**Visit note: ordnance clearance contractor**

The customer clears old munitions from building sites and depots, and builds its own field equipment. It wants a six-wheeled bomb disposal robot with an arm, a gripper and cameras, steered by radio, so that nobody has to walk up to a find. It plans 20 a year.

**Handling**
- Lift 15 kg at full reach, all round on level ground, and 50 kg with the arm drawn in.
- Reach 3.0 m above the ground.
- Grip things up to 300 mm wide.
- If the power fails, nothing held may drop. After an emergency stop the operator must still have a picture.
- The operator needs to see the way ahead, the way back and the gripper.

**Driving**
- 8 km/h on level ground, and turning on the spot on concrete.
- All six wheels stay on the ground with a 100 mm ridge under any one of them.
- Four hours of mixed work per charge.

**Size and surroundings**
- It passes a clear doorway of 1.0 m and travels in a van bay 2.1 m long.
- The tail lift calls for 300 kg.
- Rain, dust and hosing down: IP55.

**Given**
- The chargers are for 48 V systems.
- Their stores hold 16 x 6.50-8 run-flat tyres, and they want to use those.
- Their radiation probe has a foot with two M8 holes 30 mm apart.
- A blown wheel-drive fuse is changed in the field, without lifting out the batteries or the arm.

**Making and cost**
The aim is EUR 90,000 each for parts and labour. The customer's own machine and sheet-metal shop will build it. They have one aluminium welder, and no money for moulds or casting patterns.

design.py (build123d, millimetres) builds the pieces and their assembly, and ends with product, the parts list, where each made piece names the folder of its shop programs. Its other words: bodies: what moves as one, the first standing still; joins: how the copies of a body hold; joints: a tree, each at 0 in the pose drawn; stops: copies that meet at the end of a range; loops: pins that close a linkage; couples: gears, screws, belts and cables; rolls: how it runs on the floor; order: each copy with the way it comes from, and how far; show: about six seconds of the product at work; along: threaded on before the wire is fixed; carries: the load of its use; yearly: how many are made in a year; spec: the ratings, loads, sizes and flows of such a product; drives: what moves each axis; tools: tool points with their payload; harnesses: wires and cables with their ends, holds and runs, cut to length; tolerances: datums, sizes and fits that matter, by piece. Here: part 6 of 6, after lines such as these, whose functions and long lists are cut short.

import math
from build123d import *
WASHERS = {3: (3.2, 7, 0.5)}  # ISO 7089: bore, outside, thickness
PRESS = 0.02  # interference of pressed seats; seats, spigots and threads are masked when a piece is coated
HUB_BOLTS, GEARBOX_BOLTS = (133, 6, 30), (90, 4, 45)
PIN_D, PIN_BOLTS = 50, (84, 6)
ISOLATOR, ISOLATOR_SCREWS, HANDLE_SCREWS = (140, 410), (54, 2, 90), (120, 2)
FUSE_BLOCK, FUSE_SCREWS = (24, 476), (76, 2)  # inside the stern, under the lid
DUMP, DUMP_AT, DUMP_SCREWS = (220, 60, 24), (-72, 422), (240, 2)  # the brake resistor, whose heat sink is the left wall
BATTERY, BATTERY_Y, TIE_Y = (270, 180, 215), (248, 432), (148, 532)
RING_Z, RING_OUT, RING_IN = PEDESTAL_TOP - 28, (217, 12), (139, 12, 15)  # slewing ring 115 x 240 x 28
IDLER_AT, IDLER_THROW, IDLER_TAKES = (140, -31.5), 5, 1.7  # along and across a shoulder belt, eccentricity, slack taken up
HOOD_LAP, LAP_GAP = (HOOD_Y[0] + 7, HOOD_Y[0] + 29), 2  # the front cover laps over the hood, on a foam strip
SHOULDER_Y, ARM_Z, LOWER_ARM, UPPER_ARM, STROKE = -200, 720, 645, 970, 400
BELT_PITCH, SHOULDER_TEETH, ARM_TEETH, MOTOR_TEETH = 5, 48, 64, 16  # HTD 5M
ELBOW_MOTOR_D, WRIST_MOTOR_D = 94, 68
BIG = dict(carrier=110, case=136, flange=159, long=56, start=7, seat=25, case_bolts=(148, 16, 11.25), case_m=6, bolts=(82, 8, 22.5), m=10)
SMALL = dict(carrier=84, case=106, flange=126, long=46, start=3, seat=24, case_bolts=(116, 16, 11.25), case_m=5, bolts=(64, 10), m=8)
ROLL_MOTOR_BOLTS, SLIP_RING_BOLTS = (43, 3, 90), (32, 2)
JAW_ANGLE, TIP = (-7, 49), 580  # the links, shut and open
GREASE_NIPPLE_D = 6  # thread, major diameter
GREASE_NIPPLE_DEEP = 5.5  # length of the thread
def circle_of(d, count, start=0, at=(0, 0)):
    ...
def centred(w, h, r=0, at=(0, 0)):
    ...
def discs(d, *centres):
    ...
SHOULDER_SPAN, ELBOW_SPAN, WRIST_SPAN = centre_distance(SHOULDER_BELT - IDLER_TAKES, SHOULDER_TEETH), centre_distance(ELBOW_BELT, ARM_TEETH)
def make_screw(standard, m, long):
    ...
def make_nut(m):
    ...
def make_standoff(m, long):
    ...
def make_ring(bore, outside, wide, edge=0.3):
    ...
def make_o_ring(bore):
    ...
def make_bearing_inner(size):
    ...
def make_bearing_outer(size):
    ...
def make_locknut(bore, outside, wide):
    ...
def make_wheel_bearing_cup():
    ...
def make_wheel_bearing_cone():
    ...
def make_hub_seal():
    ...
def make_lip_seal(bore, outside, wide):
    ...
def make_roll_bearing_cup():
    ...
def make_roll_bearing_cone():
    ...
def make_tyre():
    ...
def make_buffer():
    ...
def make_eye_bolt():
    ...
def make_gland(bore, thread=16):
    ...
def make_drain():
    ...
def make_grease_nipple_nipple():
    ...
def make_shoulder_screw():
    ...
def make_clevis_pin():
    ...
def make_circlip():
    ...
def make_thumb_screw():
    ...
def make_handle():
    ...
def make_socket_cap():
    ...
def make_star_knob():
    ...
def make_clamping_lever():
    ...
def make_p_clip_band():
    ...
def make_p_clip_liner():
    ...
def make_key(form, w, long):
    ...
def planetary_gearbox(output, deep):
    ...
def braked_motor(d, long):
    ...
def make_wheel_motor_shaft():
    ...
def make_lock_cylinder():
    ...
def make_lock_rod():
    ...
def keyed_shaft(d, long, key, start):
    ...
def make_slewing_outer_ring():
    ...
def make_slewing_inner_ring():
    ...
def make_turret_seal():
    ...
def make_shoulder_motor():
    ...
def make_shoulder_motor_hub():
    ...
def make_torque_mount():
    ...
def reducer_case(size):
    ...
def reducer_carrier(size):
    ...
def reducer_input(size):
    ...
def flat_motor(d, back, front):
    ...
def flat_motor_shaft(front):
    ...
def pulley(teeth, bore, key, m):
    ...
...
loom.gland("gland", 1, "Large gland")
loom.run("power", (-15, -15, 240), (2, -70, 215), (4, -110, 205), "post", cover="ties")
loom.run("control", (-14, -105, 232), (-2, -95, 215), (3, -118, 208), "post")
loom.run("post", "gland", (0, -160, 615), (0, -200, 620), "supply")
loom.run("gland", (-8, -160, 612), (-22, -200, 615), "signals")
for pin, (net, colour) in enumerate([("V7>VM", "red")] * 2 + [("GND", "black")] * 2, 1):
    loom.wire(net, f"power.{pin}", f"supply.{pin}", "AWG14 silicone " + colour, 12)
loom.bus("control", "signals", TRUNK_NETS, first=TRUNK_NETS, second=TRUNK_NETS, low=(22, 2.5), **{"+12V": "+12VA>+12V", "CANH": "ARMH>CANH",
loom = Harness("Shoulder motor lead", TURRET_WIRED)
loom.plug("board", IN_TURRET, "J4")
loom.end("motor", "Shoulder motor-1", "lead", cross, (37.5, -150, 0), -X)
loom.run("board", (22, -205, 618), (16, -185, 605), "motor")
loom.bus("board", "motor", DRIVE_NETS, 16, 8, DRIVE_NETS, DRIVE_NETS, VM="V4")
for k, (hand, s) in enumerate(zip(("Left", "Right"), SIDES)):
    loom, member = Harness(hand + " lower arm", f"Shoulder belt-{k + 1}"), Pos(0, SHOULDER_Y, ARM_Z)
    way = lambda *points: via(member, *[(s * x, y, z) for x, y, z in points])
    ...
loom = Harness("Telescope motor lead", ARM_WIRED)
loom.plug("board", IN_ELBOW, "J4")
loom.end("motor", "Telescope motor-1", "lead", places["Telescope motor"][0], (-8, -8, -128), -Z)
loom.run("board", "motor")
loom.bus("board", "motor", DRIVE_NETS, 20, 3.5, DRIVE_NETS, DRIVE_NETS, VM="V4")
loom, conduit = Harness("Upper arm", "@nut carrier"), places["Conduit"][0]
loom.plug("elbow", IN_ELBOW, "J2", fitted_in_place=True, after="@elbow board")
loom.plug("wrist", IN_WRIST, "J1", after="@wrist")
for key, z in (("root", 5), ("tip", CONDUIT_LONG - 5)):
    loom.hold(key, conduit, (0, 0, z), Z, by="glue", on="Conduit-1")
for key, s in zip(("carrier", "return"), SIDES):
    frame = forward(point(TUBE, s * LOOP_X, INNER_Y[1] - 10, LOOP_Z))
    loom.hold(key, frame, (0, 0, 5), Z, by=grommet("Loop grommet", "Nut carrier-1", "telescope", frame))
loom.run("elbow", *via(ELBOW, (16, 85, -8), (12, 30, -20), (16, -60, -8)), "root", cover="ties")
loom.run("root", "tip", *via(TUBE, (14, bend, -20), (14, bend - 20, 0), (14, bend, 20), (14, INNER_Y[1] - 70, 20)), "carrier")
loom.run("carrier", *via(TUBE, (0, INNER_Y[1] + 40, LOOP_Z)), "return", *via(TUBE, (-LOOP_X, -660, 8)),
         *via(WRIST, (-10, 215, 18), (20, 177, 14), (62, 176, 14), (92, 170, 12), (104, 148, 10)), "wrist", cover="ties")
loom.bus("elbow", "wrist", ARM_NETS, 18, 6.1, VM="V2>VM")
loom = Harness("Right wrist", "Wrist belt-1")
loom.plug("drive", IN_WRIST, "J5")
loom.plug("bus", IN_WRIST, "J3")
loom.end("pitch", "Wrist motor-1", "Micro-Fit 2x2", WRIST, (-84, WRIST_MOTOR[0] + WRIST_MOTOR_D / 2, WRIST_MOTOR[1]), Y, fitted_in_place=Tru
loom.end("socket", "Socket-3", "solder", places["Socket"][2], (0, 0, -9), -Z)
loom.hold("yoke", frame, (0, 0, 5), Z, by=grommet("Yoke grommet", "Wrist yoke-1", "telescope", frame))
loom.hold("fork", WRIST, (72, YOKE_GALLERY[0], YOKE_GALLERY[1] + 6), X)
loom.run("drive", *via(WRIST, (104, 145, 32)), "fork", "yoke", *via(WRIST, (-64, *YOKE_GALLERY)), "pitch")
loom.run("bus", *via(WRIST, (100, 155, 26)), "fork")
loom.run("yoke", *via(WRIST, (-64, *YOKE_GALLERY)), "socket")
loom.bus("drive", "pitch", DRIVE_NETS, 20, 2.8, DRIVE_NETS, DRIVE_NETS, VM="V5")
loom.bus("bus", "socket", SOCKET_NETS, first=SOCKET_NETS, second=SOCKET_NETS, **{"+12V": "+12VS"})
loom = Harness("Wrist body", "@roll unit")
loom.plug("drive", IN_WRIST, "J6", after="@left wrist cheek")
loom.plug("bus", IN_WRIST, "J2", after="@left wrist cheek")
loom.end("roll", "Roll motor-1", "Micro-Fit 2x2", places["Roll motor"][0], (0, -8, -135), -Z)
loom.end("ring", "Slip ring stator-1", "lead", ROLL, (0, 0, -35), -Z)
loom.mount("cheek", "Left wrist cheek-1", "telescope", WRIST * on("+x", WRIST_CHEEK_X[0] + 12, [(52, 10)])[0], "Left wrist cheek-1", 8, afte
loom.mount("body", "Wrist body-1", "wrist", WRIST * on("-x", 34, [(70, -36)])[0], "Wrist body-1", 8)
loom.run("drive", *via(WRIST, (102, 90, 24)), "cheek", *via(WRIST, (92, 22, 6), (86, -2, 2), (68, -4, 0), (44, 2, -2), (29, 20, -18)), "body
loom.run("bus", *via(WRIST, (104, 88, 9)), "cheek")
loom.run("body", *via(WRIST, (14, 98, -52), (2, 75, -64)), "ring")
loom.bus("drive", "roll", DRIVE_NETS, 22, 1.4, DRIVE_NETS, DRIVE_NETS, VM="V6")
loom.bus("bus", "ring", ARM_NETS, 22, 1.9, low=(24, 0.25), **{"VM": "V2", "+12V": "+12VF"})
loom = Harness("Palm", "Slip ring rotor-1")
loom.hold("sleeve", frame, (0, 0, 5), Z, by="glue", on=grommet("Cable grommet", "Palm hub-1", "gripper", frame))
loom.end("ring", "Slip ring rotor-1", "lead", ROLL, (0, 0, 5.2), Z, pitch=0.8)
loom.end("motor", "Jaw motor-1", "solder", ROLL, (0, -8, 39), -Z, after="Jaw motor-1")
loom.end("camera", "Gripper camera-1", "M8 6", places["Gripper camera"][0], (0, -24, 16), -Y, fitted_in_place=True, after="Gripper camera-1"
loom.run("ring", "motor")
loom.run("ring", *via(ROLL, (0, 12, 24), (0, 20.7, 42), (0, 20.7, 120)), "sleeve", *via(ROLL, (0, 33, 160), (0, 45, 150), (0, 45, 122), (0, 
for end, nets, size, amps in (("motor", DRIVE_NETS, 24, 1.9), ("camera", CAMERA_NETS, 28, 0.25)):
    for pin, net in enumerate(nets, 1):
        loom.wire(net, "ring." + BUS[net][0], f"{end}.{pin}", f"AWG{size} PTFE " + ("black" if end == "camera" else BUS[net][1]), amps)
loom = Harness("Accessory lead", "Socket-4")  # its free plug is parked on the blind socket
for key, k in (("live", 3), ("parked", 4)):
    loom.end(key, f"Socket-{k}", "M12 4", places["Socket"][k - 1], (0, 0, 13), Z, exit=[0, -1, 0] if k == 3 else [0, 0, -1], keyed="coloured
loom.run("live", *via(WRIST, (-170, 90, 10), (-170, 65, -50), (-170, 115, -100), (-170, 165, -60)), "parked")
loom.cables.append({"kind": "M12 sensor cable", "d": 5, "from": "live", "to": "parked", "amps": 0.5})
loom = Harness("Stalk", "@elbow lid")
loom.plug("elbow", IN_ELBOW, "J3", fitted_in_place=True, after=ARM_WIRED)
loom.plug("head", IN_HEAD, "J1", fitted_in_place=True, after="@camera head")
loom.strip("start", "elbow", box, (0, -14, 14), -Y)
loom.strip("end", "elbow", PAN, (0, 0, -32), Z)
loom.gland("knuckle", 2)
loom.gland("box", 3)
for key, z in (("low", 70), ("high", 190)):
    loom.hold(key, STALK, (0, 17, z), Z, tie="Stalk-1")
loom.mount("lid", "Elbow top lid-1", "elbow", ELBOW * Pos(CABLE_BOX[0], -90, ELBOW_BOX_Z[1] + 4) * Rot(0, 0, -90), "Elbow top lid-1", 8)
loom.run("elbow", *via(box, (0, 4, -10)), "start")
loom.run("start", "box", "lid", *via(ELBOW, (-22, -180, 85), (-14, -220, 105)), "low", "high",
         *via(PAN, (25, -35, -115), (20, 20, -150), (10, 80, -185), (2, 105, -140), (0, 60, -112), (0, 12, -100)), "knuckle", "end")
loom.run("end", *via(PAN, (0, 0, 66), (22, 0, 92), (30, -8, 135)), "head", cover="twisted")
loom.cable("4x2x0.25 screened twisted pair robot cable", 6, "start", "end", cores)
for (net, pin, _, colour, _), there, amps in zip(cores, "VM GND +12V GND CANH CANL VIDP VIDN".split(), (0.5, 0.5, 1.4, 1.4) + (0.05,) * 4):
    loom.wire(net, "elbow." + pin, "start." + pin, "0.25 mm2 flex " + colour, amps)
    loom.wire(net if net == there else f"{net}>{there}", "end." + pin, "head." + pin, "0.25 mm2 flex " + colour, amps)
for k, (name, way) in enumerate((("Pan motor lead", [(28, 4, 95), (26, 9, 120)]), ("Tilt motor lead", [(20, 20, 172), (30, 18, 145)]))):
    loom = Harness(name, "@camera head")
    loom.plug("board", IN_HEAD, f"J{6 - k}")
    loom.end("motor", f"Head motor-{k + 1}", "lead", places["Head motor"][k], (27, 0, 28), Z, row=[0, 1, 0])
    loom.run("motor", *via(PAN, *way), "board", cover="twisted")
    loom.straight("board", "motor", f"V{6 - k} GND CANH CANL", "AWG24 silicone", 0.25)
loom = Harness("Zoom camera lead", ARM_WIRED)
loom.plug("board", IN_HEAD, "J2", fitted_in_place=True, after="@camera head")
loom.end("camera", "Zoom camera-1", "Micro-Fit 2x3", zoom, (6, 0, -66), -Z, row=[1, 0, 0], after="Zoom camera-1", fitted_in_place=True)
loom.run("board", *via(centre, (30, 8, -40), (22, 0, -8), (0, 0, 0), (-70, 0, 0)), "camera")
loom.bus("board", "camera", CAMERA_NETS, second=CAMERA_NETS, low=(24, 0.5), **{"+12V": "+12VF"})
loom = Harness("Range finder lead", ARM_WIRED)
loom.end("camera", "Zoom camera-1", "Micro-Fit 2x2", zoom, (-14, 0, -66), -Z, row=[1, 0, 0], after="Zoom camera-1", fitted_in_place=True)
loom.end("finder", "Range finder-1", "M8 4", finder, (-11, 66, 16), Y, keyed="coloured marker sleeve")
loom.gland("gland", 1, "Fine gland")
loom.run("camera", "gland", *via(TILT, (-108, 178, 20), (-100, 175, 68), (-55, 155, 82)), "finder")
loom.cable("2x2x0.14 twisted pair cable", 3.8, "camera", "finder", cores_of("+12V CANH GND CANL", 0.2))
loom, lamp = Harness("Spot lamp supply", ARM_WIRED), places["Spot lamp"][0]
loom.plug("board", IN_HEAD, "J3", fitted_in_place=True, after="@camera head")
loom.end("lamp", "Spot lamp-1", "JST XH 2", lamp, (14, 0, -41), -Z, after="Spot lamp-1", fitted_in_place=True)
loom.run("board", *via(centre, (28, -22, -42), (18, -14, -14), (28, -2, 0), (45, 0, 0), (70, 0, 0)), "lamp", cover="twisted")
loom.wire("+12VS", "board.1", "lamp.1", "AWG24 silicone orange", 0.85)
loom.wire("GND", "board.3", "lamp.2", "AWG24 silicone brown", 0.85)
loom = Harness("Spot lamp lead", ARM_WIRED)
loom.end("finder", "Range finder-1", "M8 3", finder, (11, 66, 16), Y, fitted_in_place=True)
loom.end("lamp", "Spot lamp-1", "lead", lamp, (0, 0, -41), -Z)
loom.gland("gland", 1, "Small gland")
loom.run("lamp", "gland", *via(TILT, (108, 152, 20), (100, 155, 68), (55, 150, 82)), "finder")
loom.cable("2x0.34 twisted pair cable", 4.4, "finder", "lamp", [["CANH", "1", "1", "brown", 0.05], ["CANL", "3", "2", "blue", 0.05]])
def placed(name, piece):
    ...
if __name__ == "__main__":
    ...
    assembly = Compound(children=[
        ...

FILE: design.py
        *placed("Wheel bearing cup", make_wheel_bearing_cup()),  # Wheel bearing cup
        *placed("Wheel bearing cone", make_wheel_bearing_cone()),  # Wheel bearing cone
        *placed("Hub seal", make_hub_seal()),  # Hub seal
        *placed("Pivot seal", make_lip_seal(PIN_D - 0.1, 56, 4)),  # Pivot seal
        *placed("Roll seal", make_lip_seal(55, 72, 6)),  # Roll seal
        *placed("Jaw seal", make_lip_seal(25, 32, 4)),  # Jaw seal
        *placed("Roll bearing cup", make_roll_bearing_cup()),  # Roll bearing cup
        *placed("Roll bearing cone", make_roll_bearing_cone()),  # Roll bearing cone
        *placed("Thrust washer", make_ring(15.2, 28, 0.98, 0)),  # Thrust washer
        *placed("Thrust cage", make_ring(15, 28, 3, 0)),  # Thrust cage
        *placed("Screw bush", make_ring(15.02, 17 + PRESS, 12)),  # Screw bush
        *placed("Link bush", make_ring(10.03, 12 + PRESS, 15)),  # Link bush
        *placed("Conduit bush", make_ring(8.1, 10 + PRESS, 12)),  # Conduit bush
        *placed("Grease nipple", make_grease_nipple_nipple()),  # Grease nipple
        *placed("Lock cylinder", make_lock_cylinder()),  # Lock cylinder
        *placed("Lock rod", make_lock_rod()),  # Lock rod
        *placed("Shoulder screw", make_shoulder_screw()),  # Shoulder screw
        *placed("Clevis pin", make_clevis_pin()),  # Clevis pin
        *placed("Circlip", make_circlip()),  # Circlip
        *placed("Gap pad", make_gap_pad()),  # Gap pad
        *placed("Tyre", make_tyre()),  # Tyre
        *placed("Buffer", make_buffer()),  # Buffer
        *placed("Eye bolt", make_eye_bolt()),  # Eye bolt
        *placed("Gland", make_gland(5.8)),  # Gland
        *placed("Large gland", make_gland(10.4, 20)),  # Large gland
        *placed("Mast gland", make_gland(6)),  # Mast gland
        *placed("Fine gland", make_gland(3.7)),  # Fine gland
        *placed("Small gland", make_gland(4.8)),  # Small gland
        *placed("Block gland", make_gland(2.7, 12)),  # Block gland
        *placed("P-clip band", make_p_clip_band()),  # P-clip band
        *placed("P-clip liner", make_p_clip_liner()),  # P-clip liner
        *placed("Drain", make_drain()),  # Drain
        *placed("Lap spacer", make_ring(3.2, 6, LAP_GAP, 0)),  # Lap spacer
        *placed("Barrel O-ring", make_o_ring(75)),  # Barrel O-ring
        *placed("Spigot O-ring", make_o_ring(68)),  # Spigot O-ring
        *placed("Clamping lever", make_clamping_lever()),  # Clamping lever
        *placed("Star knob", make_star_knob()),  # Star knob
        *placed("Thumb screw", make_thumb_screw()),  # Thumb screw
        *placed("Handle", make_handle()),  # Handle
        *placed("Wheel gearbox", planetary_gearbox(40, 28)),  # Wheel gearbox
        *placed("Wheel motor", braked_motor(100, 58)),  # Wheel motor
        *placed("Wheel motor shaft", make_wheel_motor_shaft()),  # Wheel motor shaft
        *placed("Turret gearbox", planetary_gearbox(25, 20)),  # Turret gearbox
        *placed("Turret motor", braked_motor(90, 54)),  # Turret motor
        *placed("Turret motor shaft", keyed_shaft(21.98, 43, 6, 8)),  # Turret motor shaft
        *placed("Slewing outer ring", make_slewing_outer_ring()),  # Slewing outer ring
        *placed("Slewing inner ring", make_slewing_inner_ring()),  # Slewing inner ring
        *placed("Turret seal", make_turret_seal()),  # Turret seal
        *placed("Shoulder motor", make_shoulder_motor()),  # Shoulder motor
        *placed("Shoulder motor hub", make_shoulder_motor_hub()),  # Shoulder motor hub
        *placed("Torque mount", make_torque_mount()),  # Torque mount
        *placed("Shoulder reducer case", reducer_case(BIG)),  # Shoulder reducer case
        *placed("Shoulder reducer carrier", reducer_carrier(BIG)),  # Shoulder reducer carrier
        *placed("Shoulder reducer input", reducer_input(BIG)),  # Shoulder reducer input
        *placed("Arm reducer case", reducer_case(SMALL)),  # Arm reducer case
        *placed("Arm reducer carrier", reducer_carrier(SMALL)),  # Arm reducer carrier
        *placed("Arm reducer input", reducer_input(SMALL)),  # Arm reducer input
        *placed("Elbow motor", flat_motor(ELBOW_MOTOR_D, -18, 26)),  # Elbow motor
        *placed("Elbow motor shaft", flat_motor_shaft(26)),  # Elbow motor shaft
        *placed("Wrist motor", flat_motor(WRIST_MOTOR_D, -6, 30)),  # Wrist motor
        *placed("Wrist motor shaft", flat_motor_shaft(30)),  # Wrist motor shaft
        *placed("Shoulder pulley", pulley(SHOULDER_TEETH, 32, 6, 5)),  # Shoulder pulley
        *placed("Arm pulley", pulley(ARM_TEETH, 32, 6, 5)),  # Arm pulley
        *placed("Small pulley", pulley(MOTOR_TEETH, 12, 4, 4)),  # Small pulley
        *placed("Shoulder belt", belt(SHOULDER_SPAN, SHOULDER_TEETH, IDLER_AT)),  # Shoulder belt
        *placed("Elbow belt", belt(ELBOW_SPAN, ARM_TEETH)),  # Elbow belt
        *placed("Wrist belt", belt(WRIST_SPAN, ARM_TEETH)),  # Wrist belt
        *placed("Telescope motor", screw_motor(128)),  # Telescope motor
        *placed("Telescope motor shaft", screw_motor_shaft()),  # Telescope motor shaft
        *placed("Jaw motor", screw_motor(100)),  # Jaw motor
        *placed("Jaw motor shaft", screw_motor_shaft()),  # Jaw motor shaft
        *placed("Telescope screw", lead_screw(16, STROKE + 115)),  # Telescope screw
        *placed("Telescope nut", make_ring(16.1, 24, 24)),  # Telescope nut
        *placed("Cable grommet", make_ring(4.4, 6.4, 10, 0.2)),  # Cable grommet
        *placed("Loop grommet", make_ring(5.4, 8.2, 10, 0.2)),  # Loop grommet
        *placed("Yoke grommet", make_ring(6.2, 13.4, 10, 0.5)),  # Yoke grommet
        *placed("Jaw screw", make_jaw_screw()),  # Jaw screw
        *placed("Roll motor", make_roll_motor()),  # Roll motor
        *placed("Tube plug", make_tube_plug()),  # Tube plug
        *placed("Mast bush", make_tube_plug(22)),  # Mast bush
        *placed("Rail plug", make_rail_plug()),  # Rail plug
        *placed("Roll motor shaft", make_roll_motor_shaft()),  # Roll motor shaft
        *placed("Slip ring stator", make_slip_ring_stator()),  # Slip ring stator
        *placed("Slip ring rotor", make_ring(0, 8, 17)),  # Slip ring rotor
        *placed("Head motor", make_head_motor()),  # Head motor
        *placed("Head motor hub", make_head_motor_hub()),  # Head motor hub
        *placed("Battery", make_battery()),  # Battery
        *placed("Contactor", footed_unit(discs(46), 58, 30, 12)),  # Contactor
        *placed("Fuse block", footed_unit(centred(64, 30, 4), 24, FUSE_SCREWS[0] / 2, 22)),  # Fuse block
        *placed("Isolator", make_isolator()),  # Isolator
        *placed("Brake resistor", footed_unit(centred(*DUMP[:2], 3), DUMP[2], DUMP_SCREWS[0] / 2)),  # Brake resistor
        *placed("Radio", footed_unit(centred(98, 60, 4), 30, 55)),  # Radio
        *placed("Nose lamp", panel_unit(46, 24, 20, 16, 36)),  # Nose lamp
        *placed("Tail lamp", panel_unit(24, 34, 16, 14)),  # Tail lamp
        *placed("Vent", panel_unit(17, 12, 12, 8)),  # Vent
        *placed("Drive camera", panel_unit(52, 26, 20, 16, 30)),  # Drive camera
        *placed("Charge socket", panel_unit(30, 18, 20, 20)),  # Charge socket
        *placed("Socket", panel_unit(20, 13, 16, 9, 12)),  # Socket
        *placed("Socket cap", make_socket_cap()),  # Socket cap
        *placed("Beacon", panel_unit(30, 50, 12, 7)),  # Beacon
        *placed("Satellite puck", panel_unit(62, 16, 12, 22)),  # Satellite puck
        *placed("Stop button", make_stop_button()),  # Stop button
        *placed("Stop collar", make_ring(22.3, 60, 1.5, 0)),  # Stop collar
        *placed("Key switch", make_key_switch()),  # Key switch
        *placed("Panel nut", make_locknut(22, 29, 6)),  # Panel nut
        *placed("Whip", make_whip()),  # Whip
        *placed("Probe", make_probe()),  # Probe
        *placed("Gripper camera", make_gripper_camera()),  # Gripper camera
        *placed("Range finder", make_range_finder()),  # Range finder
        *placed("Zoom camera", barrel_module(85, 34)),  # Zoom camera
        *placed("Spot lamp", barrel_module(60, 24)),  # Spot lamp
        *placed("Window", make_ring(0, 66, 3)),  # Window
        *placed("Link pin", make_ring(0, 10, 30, 0.6)),  # Link pin
        *placed("Dowel pin", make_ring(0, 10, 24, 0.6)),  # Dowel pin
        *placed("Small dowel pin", make_ring(0, 6, 14, 0.4)),  # Small dowel pin
        *placed("Clinch stud", make_ring(0, 6, 16, 0)),  # Clinch stud
        *placed("Tie rod", make_ring(0, 8, 250, 0.6)),  # Tie rod
        *placed("Tray mount", make_tray_mount()),  # Tray mount
        *placed("Tie mount", make_tie_mount()),  # Tie mount
        *placed("Bearing 6001 inner", make_bearing_inner("6001")),  # Bearing 6001 inner
        *placed("Bearing 6001 outer", make_bearing_outer("6001")),  # Bearing 6001 outer
        *placed("Bearing 6004 inner", make_bearing_inner("6004")),  # Bearing 6004 inner
        *placed("Bearing 6004 outer", make_bearing_outer("6004")),  # Bearing 6004 outer
        *placed("Bearing 61808 inner", make_bearing_inner("61808")),  # Bearing 61808 inner
        *placed("Bearing 61808 outer", make_bearing_outer("61808")),  # Bearing 61808 outer
        *placed("Bearing 6804 inner", make_bearing_inner("6804")),  # Bearing 6804 inner
        *placed("Bearing 6804 outer", make_bearing_outer("6804")),  # Bearing 6804 outer
        *placed("Button screw M3x10", make_screw("ISO7380", 3, 10)),  # Button screw M3x10
        *placed("Button screw M3x6", make_screw("ISO7380", 3, 6)),  # Button screw M3x6
        *placed("Button screw M4x10", make_screw("ISO7380", 4, 10)),  # Button screw M4x10
        *placed("Button screw M4x12", make_screw("ISO7380", 4, 12)),  # Button screw M4x12
        *placed("Button screw M4x8", make_screw("ISO7380", 4, 8)),  # Button screw M4x8
        *placed("Button screw M5x12", make_screw("ISO7380", 5, 12)),  # Button screw M5x12
        *placed("Button screw M5x6", make_screw("ISO7380", 5, 6)),  # Button screw M5x6
        *placed("Button screw M6x12", make_screw("ISO7380", 6, 12)),  # Button screw M6x12
        *placed("Button screw M6x16", make_screw("ISO7380", 6, 16)),  # Button screw M6x16
        *placed("Button screw M6x20", make_screw("ISO7380", 6, 20)),  # Button screw M6x20
        *placed("Button screw M6x8", make_screw("ISO7380", 6, 8)),  # Button screw M6x8
        *placed("Cap screw M10x25", make_screw("ISO4762", 10, 25)),  # Cap screw M10x25
        *placed("Cap screw M10x35", make_screw("ISO4762", 10, 35)),  # Cap screw M10x35
        *placed("Cap screw M3x10", make_screw("ISO4762", 3, 10)),  # Cap screw M3x10
        *placed("Cap screw M3x6", make_screw("ISO4762", 3, 6)),  # Cap screw M3x6
        *placed("Cap screw M3x8", make_screw("ISO4762", 3, 8)),  # Cap screw M3x8
        *placed("Cap screw M4x12", make_screw("ISO4762", 4, 12)),  # Cap screw M4x12
        *placed("Cap screw M4x16", make_screw("ISO4762", 4, 16)),  # Cap screw M4x16
        *placed("Cap screw M4x20", make_screw("ISO4762", 4, 20)),  # Cap screw M4x20
        *placed("Cap screw M4x35", make_screw("ISO4762", 4, 35)),  # Cap screw M4x35
        *placed("Cap screw M4x8", make_screw("ISO4762", 4, 8)),  # Cap screw M4x8
        *placed("Cap screw M5x12", make_screw("ISO4762", 5, 12)),  # Cap screw M5x12
        *placed("Cap screw M5x16", make_screw("ISO4762", 5, 16)),  # Cap screw M5x16
        *placed("Cap screw M5x20", make_screw("ISO4762", 5, 20)),  # Cap screw M5x20
        *placed("Cap screw M6x10", make_screw("ISO4762", 6, 10)),  # Cap screw M6x10
        *placed("Cap screw M6x16", make_screw("ISO4762", 6, 16)),  # Cap screw M6x16
        *placed("Cap screw M6x20", make_screw("ISO4762", 6, 20)),  # Cap screw M6x20
        *placed("Cap screw M6x25", make_screw("ISO4762", 6, 25)),  # Cap screw M6x25
        *placed("Cap screw M6x35", make_screw("ISO4762", 6, 35)),  # Cap screw M6x35
        *placed("Cap screw M6x60", make_screw("ISO4762", 6, 60)),  # Cap screw M6x60
        *placed("Cap screw M8x16", make_screw("ISO4762", 8, 16)),  # Cap screw M8x16
        *placed("Cap screw M8x20", make_screw("ISO4762", 8, 20)),  # Cap screw M8x20
        *placed("Cap screw M8x25", make_screw("ISO4762", 8, 25)),  # Cap screw M8x25
        *placed("Cap screw M8x30", make_screw("ISO4762", 8, 30)),  # Cap screw M8x30
        *placed("Cap screw M8x35", make_screw("ISO4762", 8, 35)),  # Cap screw M8x35
        *placed("Cap screw M8x40", make_screw("ISO4762", 8, 40)),  # Cap screw M8x40
        *placed("Cap screw M8x55", make_screw("ISO4762", 8, 55)),  # Cap screw M8x55
        *placed("Cap screw M8x60", make_screw("ISO4762", 8, 60)),  # Cap screw M8x60
        *placed("Hex screw M10x25", make_screw("ISO4017", 10, 25)),  # Hex screw M10x25
        *placed("High-tensile screw M10x65", make_screw("ISO4762", 10, 65)),  # High-tensile screw M10x65
        *placed("High-tensile screw M5x20", make_screw("ISO4762", 5, 20)),  # High-tensile screw M5x20
        *placed("High-tensile screw M6x25", make_screw("ISO4762", 6, 25)),  # High-tensile screw M6x25
        *placed("High-tensile screw M8x50", make_screw("ISO4762", 8, 50)),  # High-tensile screw M8x50
        *placed("Key 4x12", make_key("A", 4, 12)),  # Key 4x12
        *placed("Key 4x32", make_key("A", 4, 32)),  # Key 4x32
        *placed("Key 6x14", make_key("B", 6, 14)),  # Key 6x14
        *placed("Key 8x25", make_key("B", 8, 25)),  # Key 8x25
        *placed("Locknut KM10", make_locknut(*LOCKNUTS["KM10"][:3])),  # Locknut KM10
        *placed("Locknut KM2", make_locknut(*LOCKNUTS["KM2"][:3])),  # Locknut KM2
        *placed("Locknut KM4", make_locknut(*LOCKNUTS["KM4"][:3])),  # Locknut KM4
        *placed("Locknut KM6", make_locknut(*LOCKNUTS["KM6"][:3])),  # Locknut KM6
        *placed("Locknut slim M50", make_locknut(*LOCKNUTS["slim M50"][:3])),  # Locknut slim M50
        *placed("Nut M10", make_nut(10)),  # Nut M10
        *placed("Nut M6", make_nut(6)),  # Nut M6
        *placed("Nut M8", make_nut(8)),  # Nut M8
        *placed("Set screw M4x4", make_screw("ISO4026", 4, 4)),  # Set screw M4x4
        *placed("Set screw M5x16", make_screw("ISO4026", 5, 16)),  # Set screw M5x16
        *placed("Set screw M5x6", make_screw("ISO4026", 5, 6)),  # Set screw M5x6
        *placed("Set screw M5x8", make_screw("ISO4026", 5, 8)),  # Set screw M5x8
        *placed("Set screw M8x10", make_screw("ISO4026", 8, 10)),  # Set screw M8x10
        *placed("Set screw M8x30", make_screw("ISO4026", 8, 30)),  # Set screw M8x30
        *placed("Standoff M3x30", make_standoff(3, 30)),  # Standoff M3x30
        *placed("Standoff M3x6", make_standoff(3, 6)),  # Standoff M3x6
        *placed("Standoff M3x60", make_standoff(3, 60)),  # Standoff M3x60
        *placed("Standoff M4x40", make_standoff(4, 40)),  # Standoff M4x40
        *placed("Standoff M4x70", make_standoff(4, 70)),  # Standoff M4x70
        *placed("Standoff M5x65", make_standoff(5, 65)),  # Standoff M5x65
        *placed("Sunk screw M3x16", make_screw("ISO10642", 3, 16)),  # Sunk screw M3x16
        *placed("Sunk screw M4x10", make_screw("ISO10642", 4, 10)),  # Sunk screw M4x10
        *placed("Sunk screw M4x12", make_screw("ISO10642", 4, 12)),  # Sunk screw M4x12
        *placed("Sunk screw M5x12", make_screw("ISO10642", 5, 12)),  # Sunk screw M5x12
        *placed("Sunk screw M6x12", make_screw("ISO10642", 6, 12)),  # Sunk screw M6x12
        *placed("Sunk screw M6x16", make_screw("ISO10642", 6, 16)),  # Sunk screw M6x16
        *placed("Sunk screw M8x20", make_screw("ISO10642", 8, 20)),  # Sunk screw M8x20
        *placed("Sunk screw M8x40", make_screw("ISO10642", 8, 40)),  # Sunk screw M8x40
        *placed("Washer M3", make_ring(*WASHERS[3], 0)),  # Washer M3
    ])

# ---------------------------------------------------------------- product
ALU, STRONG, SHEET = "aluminium 6061-T6", "aluminium 7075-T6", "aluminium 5052-H32"
STEEL, GEAR, MILD, STAINLESS, POM = "alloy steel 42CrMo4", "steel C45", "mild steel S235", "stainless steel 303", "acetal (POM)"
GREEN, BLACK, PAINT, RIM, HARD = "#3a474c paint", "#2c2c2f anodised aluminium", "#29292b paint", "#141415 paint", "#3a3a3b anodised aluminium"
WHEEL_DRIVE = "brushless hollow-shaft planetary gear motor 48 V 800 W, 40 to 1, 126 rpm, 60 N m at 19 A, 120 N m peak, Hall sensors, spring-applied brake"
TURRET_DRIVE = "planetary servo gear motor 48 V 150 W, 343 to 1, 120 N m, brake, absolute encoder, CAN driver"
SHOULDER_DRIVE = "shaft-mounted right-angle servo gear motor 48 V 400 W, 5 to 1, 5 N m, brake, absolute encoder, CAN driver"
ELBOW_DRIVE = "flat servo motor 94 mm, 48 V 130 W, 1.1 N m, brake 2 N m, absolute encoder, CAN driver"
WRIST_DRIVE = "flat servo motor 68 mm, 48 V 120 W, 0.68 N m, brake 1.2 N m, absolute encoder, CAN driver"
TELESCOPE_DRIVE = "planetary servo gear motor 38 mm, 48 V 150 W, 14 to 1, 2.4 N m, brake, absolute encoder, CAN driver"
JAW_DRIVE = "planetary servo gear motor 38 mm, 48 V 80 W, 66 to 1, 6.5 N m, multi-turn absolute encoder, CAN driver"
ROLL_DRIVE = "planetary servo gear motor 52 mm, 48 V 60 W, 200 to 1, 22 N m, brake, multi-turn absolute encoder, CAN driver"
HEAD_DRIVE = "hollow-shaft worm gear motor 48 V 10 W, 500 to 1, 5 N m, slip clutch, absolute encoder on the output, CAN driver"
PIVOT_LOCK = "hydraulic swing lock cylinder (self-contained linear brake), bore 32, stroke 36, 13 kN, valve 48 V 8 W, locked without power"
ROLL_BEARING = "taper roller bearing 32910, 50 x 72 x 15, static 53 kN"
THRUST_BEARING = "needle thrust bearing AXK 1528 with two washers, 15 x 28 x 4, static 36 kN"
BIG_REDUCER = "hollow cycloidal reducer with main bearings and seals, 164 to 1, 412 N m at 15 rpm, 573 N m to 5 rpm, 1029 N m peak"
SMALL_REDUCER = "hollow cycloidal reducer with main bearings and seals, 164 to 1, 245 N m at 15 rpm, 341 N m at 5 rpm, 515 N m at 1.7 rpm for 4500 h, 612 N m peak, 1225 N m shock"
SLEWING_RING = "bolted crossed roller bearing 115 x 240 x 28, static 135 kN"
TELESCOPE_SCREW, JAW_SCREW = "lead screw Tr 16 x 4 with machined end and bronze nut", "stainless lead screw Tr 12 x 2 with machined end"
P_CLIP = "P-clip 6 mm, band 12 wide, rubber-lined steel, M5"
SLIP_RING = "capsule slip ring 22 mm, 2 ways of 5 A and 6 of 2 A"


def made(material, finish, threads=()):
    return {"material": material, "finish": finish, **({"threads": threads} if threads else {})}


PIECES = {
    "Left hull side": made(SHEET, GREEN),
    "Right hull side": made(SHEET, GREEN),
    "Hull floor": made(SHEET, GREEN),
    "Nose plate": made(SHEET, GREEN),
    "Stern plate": made(SHEET, GREEN),
    "Skid plate": made(SHEET, GREEN),
    "Deck frame": made(SHEET, GREEN),
    "Bulkhead": made(SHEET, GREEN),
    "Bay frame": made(SHEET, GREEN),
    "Lid gasket": made("foam", "black rubber"),
    "Lid": made(SHEET, GREEN),
    "Strap lug": made(ALU, "#8d9296 anodised aluminium"),
    "Outrigger": made(ALU, GREEN),
    "Stop bracket": made(ALU, GREEN),
    "Electronics tray": made(SHEET, "aluminium"),
    "Battery shelf": made(SHEET, "aluminium", female(8, 0, 8, [(0, y) for y in TIE_Y])),
    "Shelf post": made(ALU, "aluminium"),
    "Shelf spacer": made(ALU, "aluminium"),
    "Battery clamp": made(SHEET, "aluminium"),
    "Side pivot block": made(ALU, "aluminium"),
    "Front pivot block": made(ALU, "aluminium"),
    "Pivot bush": made("phosphor bronze", "bronze"),
    "Pivot pin": made(STEEL, "bright steel"),
    "Lock lever": made("structural steel S355", "zinc steel"),
    "Beam anchor": made(ALU, "aluminium"),
    "Beam": made(ALU, GREEN),
    "Beam plate": made(ALU, GREEN),
    "Axle box": made("aluminium 6063-T6", GREEN),
    "Left axle end": made(ALU, GREEN),
    "Right axle end": made(ALU, GREEN),
    "Driver carrier": made(SHEET, "aluminium"),
    "Tow hook": made("structural steel S355", GREEN),
    "Hub housing": made(ALU, BLACK),
    "Hub shaft": made(STEEL, "bright steel"),
    "Rim barrel": made(ALU, RIM),
    "Rim disc": made(ALU, RIM),
    "Rack base": made(MILD, PAINT),
    "Rack foot": made(MILD, PAINT),
    "Rack rail": made(MILD, PAINT),
    "Rack bar": made(MILD, PAINT),
    "Guard rod": made(MILD, PAINT),
    "Mast block": made(ALU, GREEN),
    "Mast": made(ALU, PAINT),
    "Accessory post": made(ALU, PAINT),
    "Mast plate": made(SHEET, PAINT),
    "Deck": made(ALU, GREEN),
    "Deck rib": made(SHEET, GREEN),
    "Pedestal": made(ALU, BLACK),
    "Turret hub": made(ALU, BLACK),
    "Dust plate": made(SHEET, BLACK),
    "Slewing gear": made(GEAR, "blackened steel"),
    "Slewing pinion": made(GEAR, "blackened steel"),
    "Motor stool": made(ALU, "aluminium"),
    "Stool post": made(ALU, "aluminium"),
    "Turret floor": made(ALU, BLACK),
    "Left cheek": made(ALU, BLACK),
    "Right cheek": made(ALU, BLACK),
    "Left cheek cover": made(ALU, BLACK),
    "Right cheek cover": made(ALU, BLACK),
    "Turret hood": made(SHEET, BLACK),
    "Turret front": made(SHEET, BLACK),
    "Hood seal": made("foam", "black rubber"),
    "Bearing carrier": made(ALU, "aluminium"),
    "Cross shaft": made(GEAR, "blackened steel"),
    "Idler post": made(STAINLESS, "stainless steel"),
    "Shoulder liner": made(POM, "white plastic"),
    "Elbow liner": made(POM, "white plastic"),
    "Arm member": made(ALU, BLACK),
    "Member cover": made(SHEET, BLACK),
    "Elbow cap": made(ALU, BLACK),
    "Tie plate": made(SHEET, BLACK),
    "Elbow box": made(ALU, BLACK),
    "Elbow top lid": made(SHEET, BLACK),
    "Cable box": made(ALU, BLACK),
    "Elbow bottom lid": made(SHEET, BLACK),
    "Accessory lug": made(ALU, BLACK),
    "Outer tube": made(ALU, BLACK),
    "Inner tube": made(ALU, HARD),
    "Guide bush": made("PTFE", "white plastic"),
    "Wiper": made("rubber NBR", "black rubber"),
    "Wiper cap": made(ALU, BLACK),
    "Guide ring": made("PTFE", "white plastic"),
    "Guide key": made("phosphor bronze", "bronze"),
    "Nut carrier": made(ALU, "aluminium"),
    "Screw guard": made("aluminium 6063-T6", "aluminium"),
    "Conduit": made("stainless steel 304", "stainless steel"),
    "Screw housing": made(ALU, "aluminium"),
    "Clamp cap": made(ALU, BLACK),
    "Stalk foot": made(ALU, BLACK),
    "Upright saddle": made(ALU, BLACK),
    "Upright bracket": made(SHEET, BLACK),
    "Wrist yoke": made(STRONG, BLACK),
    "Left wrist cheek": made(STRONG, BLACK),
    "Right wrist cheek": made(STRONG, BLACK),
    "Left wrist cover": made(SHEET, BLACK),
    "Right wrist cover": made(SHEET, BLACK),
    "Wrist body": made(STRONG, BLACK),
    "Wrist lid": made(SHEET, BLACK),
    "Wrist trunnion": made(STRONG, BLACK),
    "Roll plate": made(STRONG, BLACK),
    "Roll case": made(STRONG, BLACK),
    "Roll spindle": made(STEEL, "blackened steel"),
    "Roll gear": made(GEAR, "blackened steel"),
    "Roll pinion": made(GEAR, "blackened steel"),
    "Slip ring plate": made(SHEET, "aluminium"),
    "Slip ring cup": made("PA12", "white plastic"),
    "Palm hub": made(STRONG, BLACK),
    "Palm plate": made(STRONG, BLACK),
    "Palm spacer": made(STRONG, BLACK),
    "Crosshead": made("phosphor bronze", "bronze"),
    "Crank link": made(STRONG, HARD),
    "Guide link": made(STRONG, HARD),
    "Finger plate": made(STRONG, BLACK),
    "Finger": made(STRONG, BLACK),
    "Finger pad": made("rubber NBR", "black rubber"),
    "Camera post": made(ALU, BLACK),
    "Stalk": made(ALU, BLACK),
    "Stalk knuckle": made(ALU, BLACK),
    "Pan spindle": made(STAINLESS, "stainless steel"),
    "Head base": made(ALU, BLACK),
    "Head plate": made(SHEET, BLACK),
    "Head column": made(ALU, BLACK),
    "Column cover": made(ALU, BLACK),
    "Tilt shaft": made(STAINLESS, "stainless steel"),
    "Tilt stub": made(STAINLESS, "stainless steel"),
    "Barrel ring": made(ALU, BLACK),
    "Head bridge": made(SHEET, BLACK),
    "Camera barrel": made(ALU, BLACK),
    "Lamp barrel": made(ALU, BLACK),
    "Barrel cap": made(ALU, BLACK),
    "Barrel bezel": made(ALU, BLACK),
    "Driver board": made("FR4", "green"),
    "Power board": made("FR4", "green"),
    "Control board": made("FR4", "green"),
    "Turret board": made("FR4", "green"),
    "Elbow board": made("FR4", "green"),
    "Junction board": made("FR4", "green"),
    "Side hatch": made(SHEET, GREEN),
    "Floor hatch": made(SHEET, GREEN),
    "Side hatch seal": made("foam", "black rubber"),
    "Floor hatch seal": made("foam", "black rubber"),
    "Lid packing": made(SHEET, BLACK),
    "Post block": made(ALU, GREEN),
    "Lap seal": made("foam", "black rubber"),
    "Socket block": made(ALU, BLACK),
    "Column gasket": made("foam", "black rubber"),
    "Camera hood": made(ALU, BLACK),
    "Wheel bearing cup": bought("taper roller bearing 32006, 30 x 55 x 17", 56, "ground steel"),
    "Wheel bearing cone": bought("taper roller bearing 32006, 30 x 55 x 17", 114, "ground steel"),
    "Hub seal": bought("rotary shaft seal 40 x 62 x 7, type AS, nbr", 27, "black rubber", "rubber"),
    "Pivot seal": bought("grease wiper seal 50 x 56 x 4, nbr", 4, "black rubber", "rubber"),
    "Roll seal": bought("rotary shaft seal 55 x 72 x 6, type AS, nbr", 22, "black rubber", "rubber"),
    "Jaw seal": bought("sealing ring G 25 x 32 x 4, nbr", 2, "black rubber", "rubber"),
    "Roll bearing cup": bought(ROLL_BEARING, 65, "ground steel"),
    "Roll bearing cone": bought(ROLL_BEARING, 125, "ground steel"),
    "Thrust washer": bought(THRUST_BEARING, 3, "ground steel"),
    "Thrust cage": bought(THRUST_BEARING, 7, "ground steel"),
    "Screw bush": bought("wrapped composite bush 15 x 17 x 12", 4, "bronze", "bronze"),
    "Link bush": bought("wrapped composite bush 10 x 12 x 15", 4, "bronze", "bronze"),
    "Conduit bush": bought("plastic sleeve bearing 8 x 10 x 12", 0.5, "grey plastic", "PA6"),
    "Grease nipple": bought("grease nipple M6, DIN 71412 A, straight", 3.1, "zinc steel", "zinc steel", male(GREASE_NIPPLE_D, -GREASE_NIPPLE_DEEP, 0)),
    "Lock cylinder": bought(PIVOT_LOCK, 1050, "black paint"),
    "Lock rod": bought(PIVOT_LOCK, 380),
    "Shoulder screw": bought("shoulder screw ISO 7379 16 x 30, M12, 12.9", 95, "blackened steel", threads=male(12, -30, -48)),
    "Clevis pin": bought("clevis pin 14 x 34 with groove", 47, "zinc steel"),
    "Circlip": {**bought("circlip DIN 471 14 x 1", 0.6, "blackened steel", "spring steel"), "flexible": True},
    "Gap pad": bought("soft thermal gap pad 54 x 29 x 6.5, 5 W/m K, self-adhesive", 30, "grey rubber", "silicone"),
    "Tyre": bought("all-terrain tyre 16 x 6.50-8 with run-flat foam insert", 4200, "#2b2a29 rubber", "rubber"),
    "Buffer": bought("polyurethane buffer 40 x 25, 95 Shore A, 11 kN, with stud M8", 65, "black rubber", "rubber", male(8, 0, -12)),
    "Eye bolt": bought("eye bolt DIN 580 M10", 110, "zinc steel", threads=male(10, 0, -17)),
    "Gland": bought("cable gland M16 x 1.5 for 5 to 8, IP68", 8, "black plastic", "PA6", male(16, 0, -8, pitch=1.5)),
    "Large gland": bought("cable gland M20 x 1.5 for 7 to 13", 12, "black plastic", "PA6", male(20, 0, -8, pitch=1.5)),
    "Mast gland": bought("cable gland M16 x 1.5 for 5.5 to 10, IP68", 8, "black plastic", "PA6", male(16, 0, -8, pitch=1.5)),
    "Fine gland": bought("cable gland M16 x 1.5 for 2 to 4, IP68", 8, "black plastic", "PA6", male(16, 0, -8, pitch=1.5)),
    "Small gland": bought("cable gland M16 x 1.5 for 3 to 5, IP68", 8, "black plastic", "PA6", male(16, 0, -8, pitch=1.5)),
    "Block gland": bought("cable gland M12 x 1.5 with reducing seal for 2 to 5 mm, nickel-plated brass, IP68", 14, "nickel", "brass", male(12, 0, -8, pitch=1.5)),
    "P-clip band": bought(P_CLIP, 4.4, "zinc steel", "zinc steel"),
    "P-clip liner": {**bought(P_CLIP, 0.7, "black rubber", "rubber"), "flexible": True},
    "Drain": bought("sintered bronze drain and breather M5", 2, "bronze", "brass", male(5, 0, -5)),
    "Lap spacer": bought("spacer sleeve 3.2 x 6 x 2, polyamide", 0.05, "black plastic", "PA6"),
    "Barrel O-ring": {"bought": "ORING 75x1.5"},
    "Spigot O-ring": {"bought": "ORING 68x1.5"},
    "Clamping lever": bought("adjustable clamping lever M10 x 40, lever 78 mm, zinc", 149, "black paint", "zinc alloy", male(10, 0, -40)),
    "Star knob": bought("star knob 40 with screw M10 x 20", 45, "black plastic", "PA6", male(10, 0, -20)),
    "Thumb screw": bought("knurled thumb screw DIN 464 M6 x 16", 30, "blackened steel", threads=male(6, 0, -16)),
    "Handle": bought("bow handle, 120 between its two tapped holes M6", 85, GREEN, "aluminium", female(6, 0, 12, circle_of(*HANDLE_SCREWS))),
    "Wheel gearbox": bought(WHEEL_DRIVE, 2350, threads=female(6, 0, -14, circle_of(*GEARBOX_BOLTS))),
    "Wheel motor": bought(WHEEL_DRIVE, 2800, "black paint"),
    "Wheel motor shaft": bought(WHEEL_DRIVE, 190),
    "Turret gearbox": bought(TURRET_DRIVE, 2500, threads=female(6, 0, -14, circle_of(*GEARBOX_BOLTS))),
    "Turret motor": bought(TURRET_DRIVE, 1800, "black paint"),
    "Turret motor shaft": bought(TURRET_DRIVE, 210),
    "Slewing outer ring": bought(SLEWING_RING, 3971, "ground steel"),

    "Slewing inner ring": bought(SLEWING_RING, 2829, "ground steel", threads=female(8, 28, 0, circle_of(*RING_IN))),
    "Turret seal": bought("V-ring seal V-170L, NBR", 30, "black rubber", "rubber"),
    "Shoulder motor": bought(SHOULDER_DRIVE, 2900, "black paint"),
    "Shoulder motor hub": bought(SHOULDER_DRIVE, 150, threads=[tapped(5, (29, 0, 11), (29, 0, 6))]),
    "Torque mount": bought("rubber buffer mount 15 x 15 M4, stud 10 mm and tapped hole", 7, "black rubber", "rubber", male(4, 0, -10) + female(4, 15, 10)),
    "Shoulder reducer case": bought(BIG_REDUCER, 2400, "grey steel"),
    "Shoulder reducer carrier": bought(BIG_REDUCER, 3500),
    "Shoulder reducer input": bought(BIG_REDUCER, 220),
    "Arm reducer case": bought(SMALL_REDUCER, 1300, "grey steel"),
    "Arm reducer carrier": bought(SMALL_REDUCER, 1500),
    "Arm reducer input": bought(SMALL_REDUCER, 190),
    "Elbow motor": bought(ELBOW_DRIVE, 1400, "black paint"),
    "Elbow motor shaft": bought(ELBOW_DRIVE, 35),
    "Wrist motor": bought(WRIST_DRIVE, 700, "black paint"),
    "Wrist motor shaft": bought(WRIST_DRIVE, 38),
    "Shoulder pulley": bought("timing pulley HTD 5M, 48 teeth, 9 mm belt, bore 32 with keyway", 130, "aluminium", "aluminium", [tapped(5, (37, 0, 6.5), (16, 0, 6.5))]),
    "Arm pulley": bought("timing pulley HTD 5M, 64 teeth, 9 mm belt, bore 32 with keyway", 240, "aluminium", "aluminium", [tapped(5, (50, 0, 6.5), (16, 0, 6.5))]),
    "Small pulley": bought("timing pulley HTD 5M, 16 teeth, 9 mm belt, bore 12 with keyway", 35, threads=[tapped(4, (12, 0, 6.5), (6, 0, 6.5))]),
    "Shoulder belt": bought("timing belt HTD 580-5M-9", 18, "black rubber", "rubber"),
    "Elbow belt": bought("timing belt HTD 1100-5M-9", 35, "black rubber", "rubber"),
    "Wrist belt": bought("timing belt HTD 450-5M-9", 14, "black rubber", "rubber"),
    "Telescope motor": bought(TELESCOPE_DRIVE, 720, "black paint"),
    "Telescope motor shaft": bought(TELESCOPE_DRIVE, 20),
    "Jaw motor": bought(JAW_DRIVE, 580, "black paint"),
    "Jaw motor shaft": bought(JAW_DRIVE, 20),
    "Telescope screw": bought(TELESCOPE_SCREW, 680, threads=male(15, 3, 10.5, pitch=1)),
    "Telescope nut": bought(TELESCOPE_SCREW, 55, "bronze", "bronze", male(24, 0, 24, pitch=1.5)),
    "Cable grommet": bought("cable grip sleeve 4.5 x 6 x 10", 0.2, "black rubber", "rubber"),
    "Loop grommet": bought("cable grip sleeve 5.5 x 8 x 10", 0.4, "black rubber", "rubber"),
    "Yoke grommet": bought("cable grip sleeve 6.5 x 13 x 10", 1.5, "black rubber", "rubber"),
    "Jaw screw": bought(JAW_SCREW, 120, threads=male(15, 3, 10.5, pitch=1)),
    "Roll motor": bought(ROLL_DRIVE, 1250, "black paint", threads=female(4, 0, -9, circle_of(*ROLL_MOTOR_BOLTS))),
    "Tube plug": bought("polyethylene plug for 40 x 5 tube", 5, "black plastic", "polyethylene"),
    "Mast bush": bought("polyethylene cable bush for 40 x 5 tube", 4, "black plastic", "polyethylene"),
    "Rail plug": bought("polyethylene plug for 20 x 20 x 2 tube", 2, "black plastic", "polyethylene"),
    "Roll motor shaft": bought(ROLL_DRIVE, 35),
    "Slip ring stator": bought(SLIP_RING, 30, "black plastic", "ABS"),
    "Slip ring rotor": bought(SLIP_RING, 5, "black plastic", "ABS"),
    "Head motor": bought(HEAD_DRIVE, 340, "zinc alloy", "zinc alloy"),
    "Head motor hub": bought(HEAD_DRIVE, 60),
    "Battery": bought("LiFePO4 battery module 25.6 V 50 Ah with protection circuit and thermistor, M6 terminals, two handles", 12500, "#25303c plastic", "ABS"),
    "Contactor": bought("sealed contactor 48 V 150 A, coil 48 V with suppressor", 380, "black plastic", "PA6"),
    "Fuse block": bought("fuse block 58 V: 50 A main, 15 A charging, 5 A key", 90, "black plastic", "PA6"),
    "Isolator": bought("battery isolator switch 60 V 100 A with key, IP67, M6 studs", 130, "#7a3028 plastic", "PA6"),
    "Brake resistor": bought("shunt regulator with brake resistor of 1.6 ohm, cuts in at 56 V, on a heat sink 2 kW for 20 s and 1 kW for 1 min", 800, "aluminium", "aluminium"),
    "Radio": bought("data and video radio 12 V 10 W with encoder and satellite receiver", 320, "aluminium", "aluminium"),
    "Nose lamp": bought("LED lamp 12 V 5 W, IP67, M20 body", 90, "#55595c paint", "aluminium", male(20, 0, -16, pitch=1.5)),
    "Tail lamp": bought("LED tail lamp 12 V 1 W, IP67, M16 body", 25, "#c8403c plastic", "PC", male(16, 0, -14, pitch=1.5)),
    "Vent": bought("membrane vent M12 x 1.5, IP67", 4, "black plastic", "PA6", male(12, 0, -8, pitch=1.5)),
    "Drive camera": bought("wide-angle camera 12 V 1 W, IP67, M20 body", 120, "black paint", "aluminium", male(20, 0, -16, pitch=1.5)),
    "Charge socket": bought("charging socket 60 V 15 A with cap, M20 body", 50, "nickel", "brass", male(20, 0, -20, pitch=1.5)),
    "Socket": bought("M12 panel socket, 4 pins, M16 body", 20, "#7a3028 anodised aluminium", "aluminium", male(16, 0, -9, pitch=1.5)),
    "Socket cap": bought("push-on sealing cap for a socket of 20", 8, "#7a3028 rubber", "rubber"),
    "Beacon": bought("LED beacon 12 V 1 W, M12 body", 45, "#b5484a plastic", "PC", male(12, 0, -7, pitch=1.5)),
    "Satellite puck": bought("GNSS antenna, M12 stud", 110, "#3a3c3e plastic", "ABS", male(12, 0, -22, pitch=1.5)),
    "Stop button": bought("emergency stop button 22 mm, 40 mm head, twist release, 2 NC, for thick panels", 56, "red plastic", "PA6", male(22, -0.5, -18, pitch=1.5)),
    "Stop collar": bought("emergency stop collar 60 mm", 5, "yellow plastic", "ABS"),
    "Key switch": bought("key switch 22 mm, 2 positions, 1 NO, for thick panels", 55, "chrome", "zinc alloy", male(22, -0.5, -18, pitch=1.5)),
    "Panel nut": bought("fixing ring M22 x 1.5", 4, "grey plastic", "PA6", female(22, 0, 6, pitch=1.5)),
    "Whip": bought("glass-fibre collinear antenna, 50 ohm, M16 stud", 330, "white plastic", "glass fibre", male(16, 0, -14, pitch=1.5)),
    "Probe": bought("radiation probe 12 V 1 W in its housing", 420, "#c9cdd2 paint", "aluminium"),
    "Gripper camera": bought("gripper camera with two LED lamps, 12 V 3 W, CAN control, balanced video output", 160, "#4a4c50 paint", "aluminium"),
    "Range finder": bought("laser range finder 12 V 2 W with loop-through sockets", 190, "#3c4248 paint", "aluminium"),
    "Zoom camera": bought("block camera 30 x zoom, 12 V 4 W, CAN control, balanced video output, loop-through socket", 260, "black plastic", "ABS"),
    "Spot lamp": bought("LED spot lamp module 12 V 10 W with heat sink, switched and dimmed over CAN", 190, "aluminium", "aluminium"),
    "Window": bought("glass disc 66 x 3", 26, "clear", "glass"),
    "Link pin": {"bought": "ISO2338 10x30"},
    "Dowel pin": {"bought": "ISO2338 10x24"},
    "Small dowel pin": {"bought": "ISO2338 6x14"},
    "Clinch stud": {"bought": "STUD M6x16", "finish": "stainless steel"},
    "Tie rod": bought("threaded rod M8 x 250", 80, "zinc steel", threads=male(8, 0, 250)),
    "Tray mount": bought("rubber mount 20 x 20 with two tapped holes M6", 18, "black rubber", "rubber", female(6, 0, 7) + female(6, 20, 13)),
    "Tie mount": bought("adhesive cable tie mount 19 x 19", 1, "black plastic", "PA6"),
}

product = {
    "name": "Six-wheeled bomb disposal robot",
    "yearly": 20,
    "pieces": {**{name: entry if "bought" in entry else {"folder": name.lower().replace(" ", "_"), **entry} for name, entry in PIECES.items()}, **hardware},
    "bodies": bodies, "joins": joins, "joints": joints, "stops": stops, "loops": loops, "couples": couples, "drives": drives,
    "order": line.steps, "harnesses": harnesses,
    "rolls": {"along": [0, -1, 0], "wheels": [[wheel, tyre] for wheel, tyre in tyres.items()]},
    # 15 kg at full reach, all round on level ground: the pivots are locked, and the centre of mass lies 323 from the middle, the tyres 357 and 445
    "tools": [{"on": "Palm hub-1", "at": list(point(PALM, 0, TIP - 40, 0)), "payload_kg": 15}],
    "carries": [{"on": ["Finger-1", "Finger-2"], "newtons": 490}],  # 50 kg with the arm drawn in
    "tolerances": {"together": [["Palm hub", "Palm plate"]]},  # the pins' holes are reamed through the hub and both plates, screwed up
    "spec": {"grams": 300000, "volts": 48, "ip": 55, "run_hours": 4},
    "show": [
        {"move": {"roll": 700, "pan": 40, "tilt": 20}, "seconds": 1.5},
        {"move": {"shoulder": 95, "elbow": 100, "turret": 25, "pan": 0}, "seconds": 1.5},
        {"move": {"shoulder": 125, "elbow": 85, "telescope": 300, "wrist": 10, "jaws": 38, "tilt": 10}, "seconds": 1.5},
        {"move": {"jaws": 12}, "seconds": 0.7},
        {"move": {"shoulder": 70, "elbow": 75, "telescope": 0, "wrist": -5, "gripper": 90, "turret": -60}, "seconds": 1.8},
        {"move": {"roll": 0, "turret": 0, "gripper": 0}, "seconds": 1.5}],
}
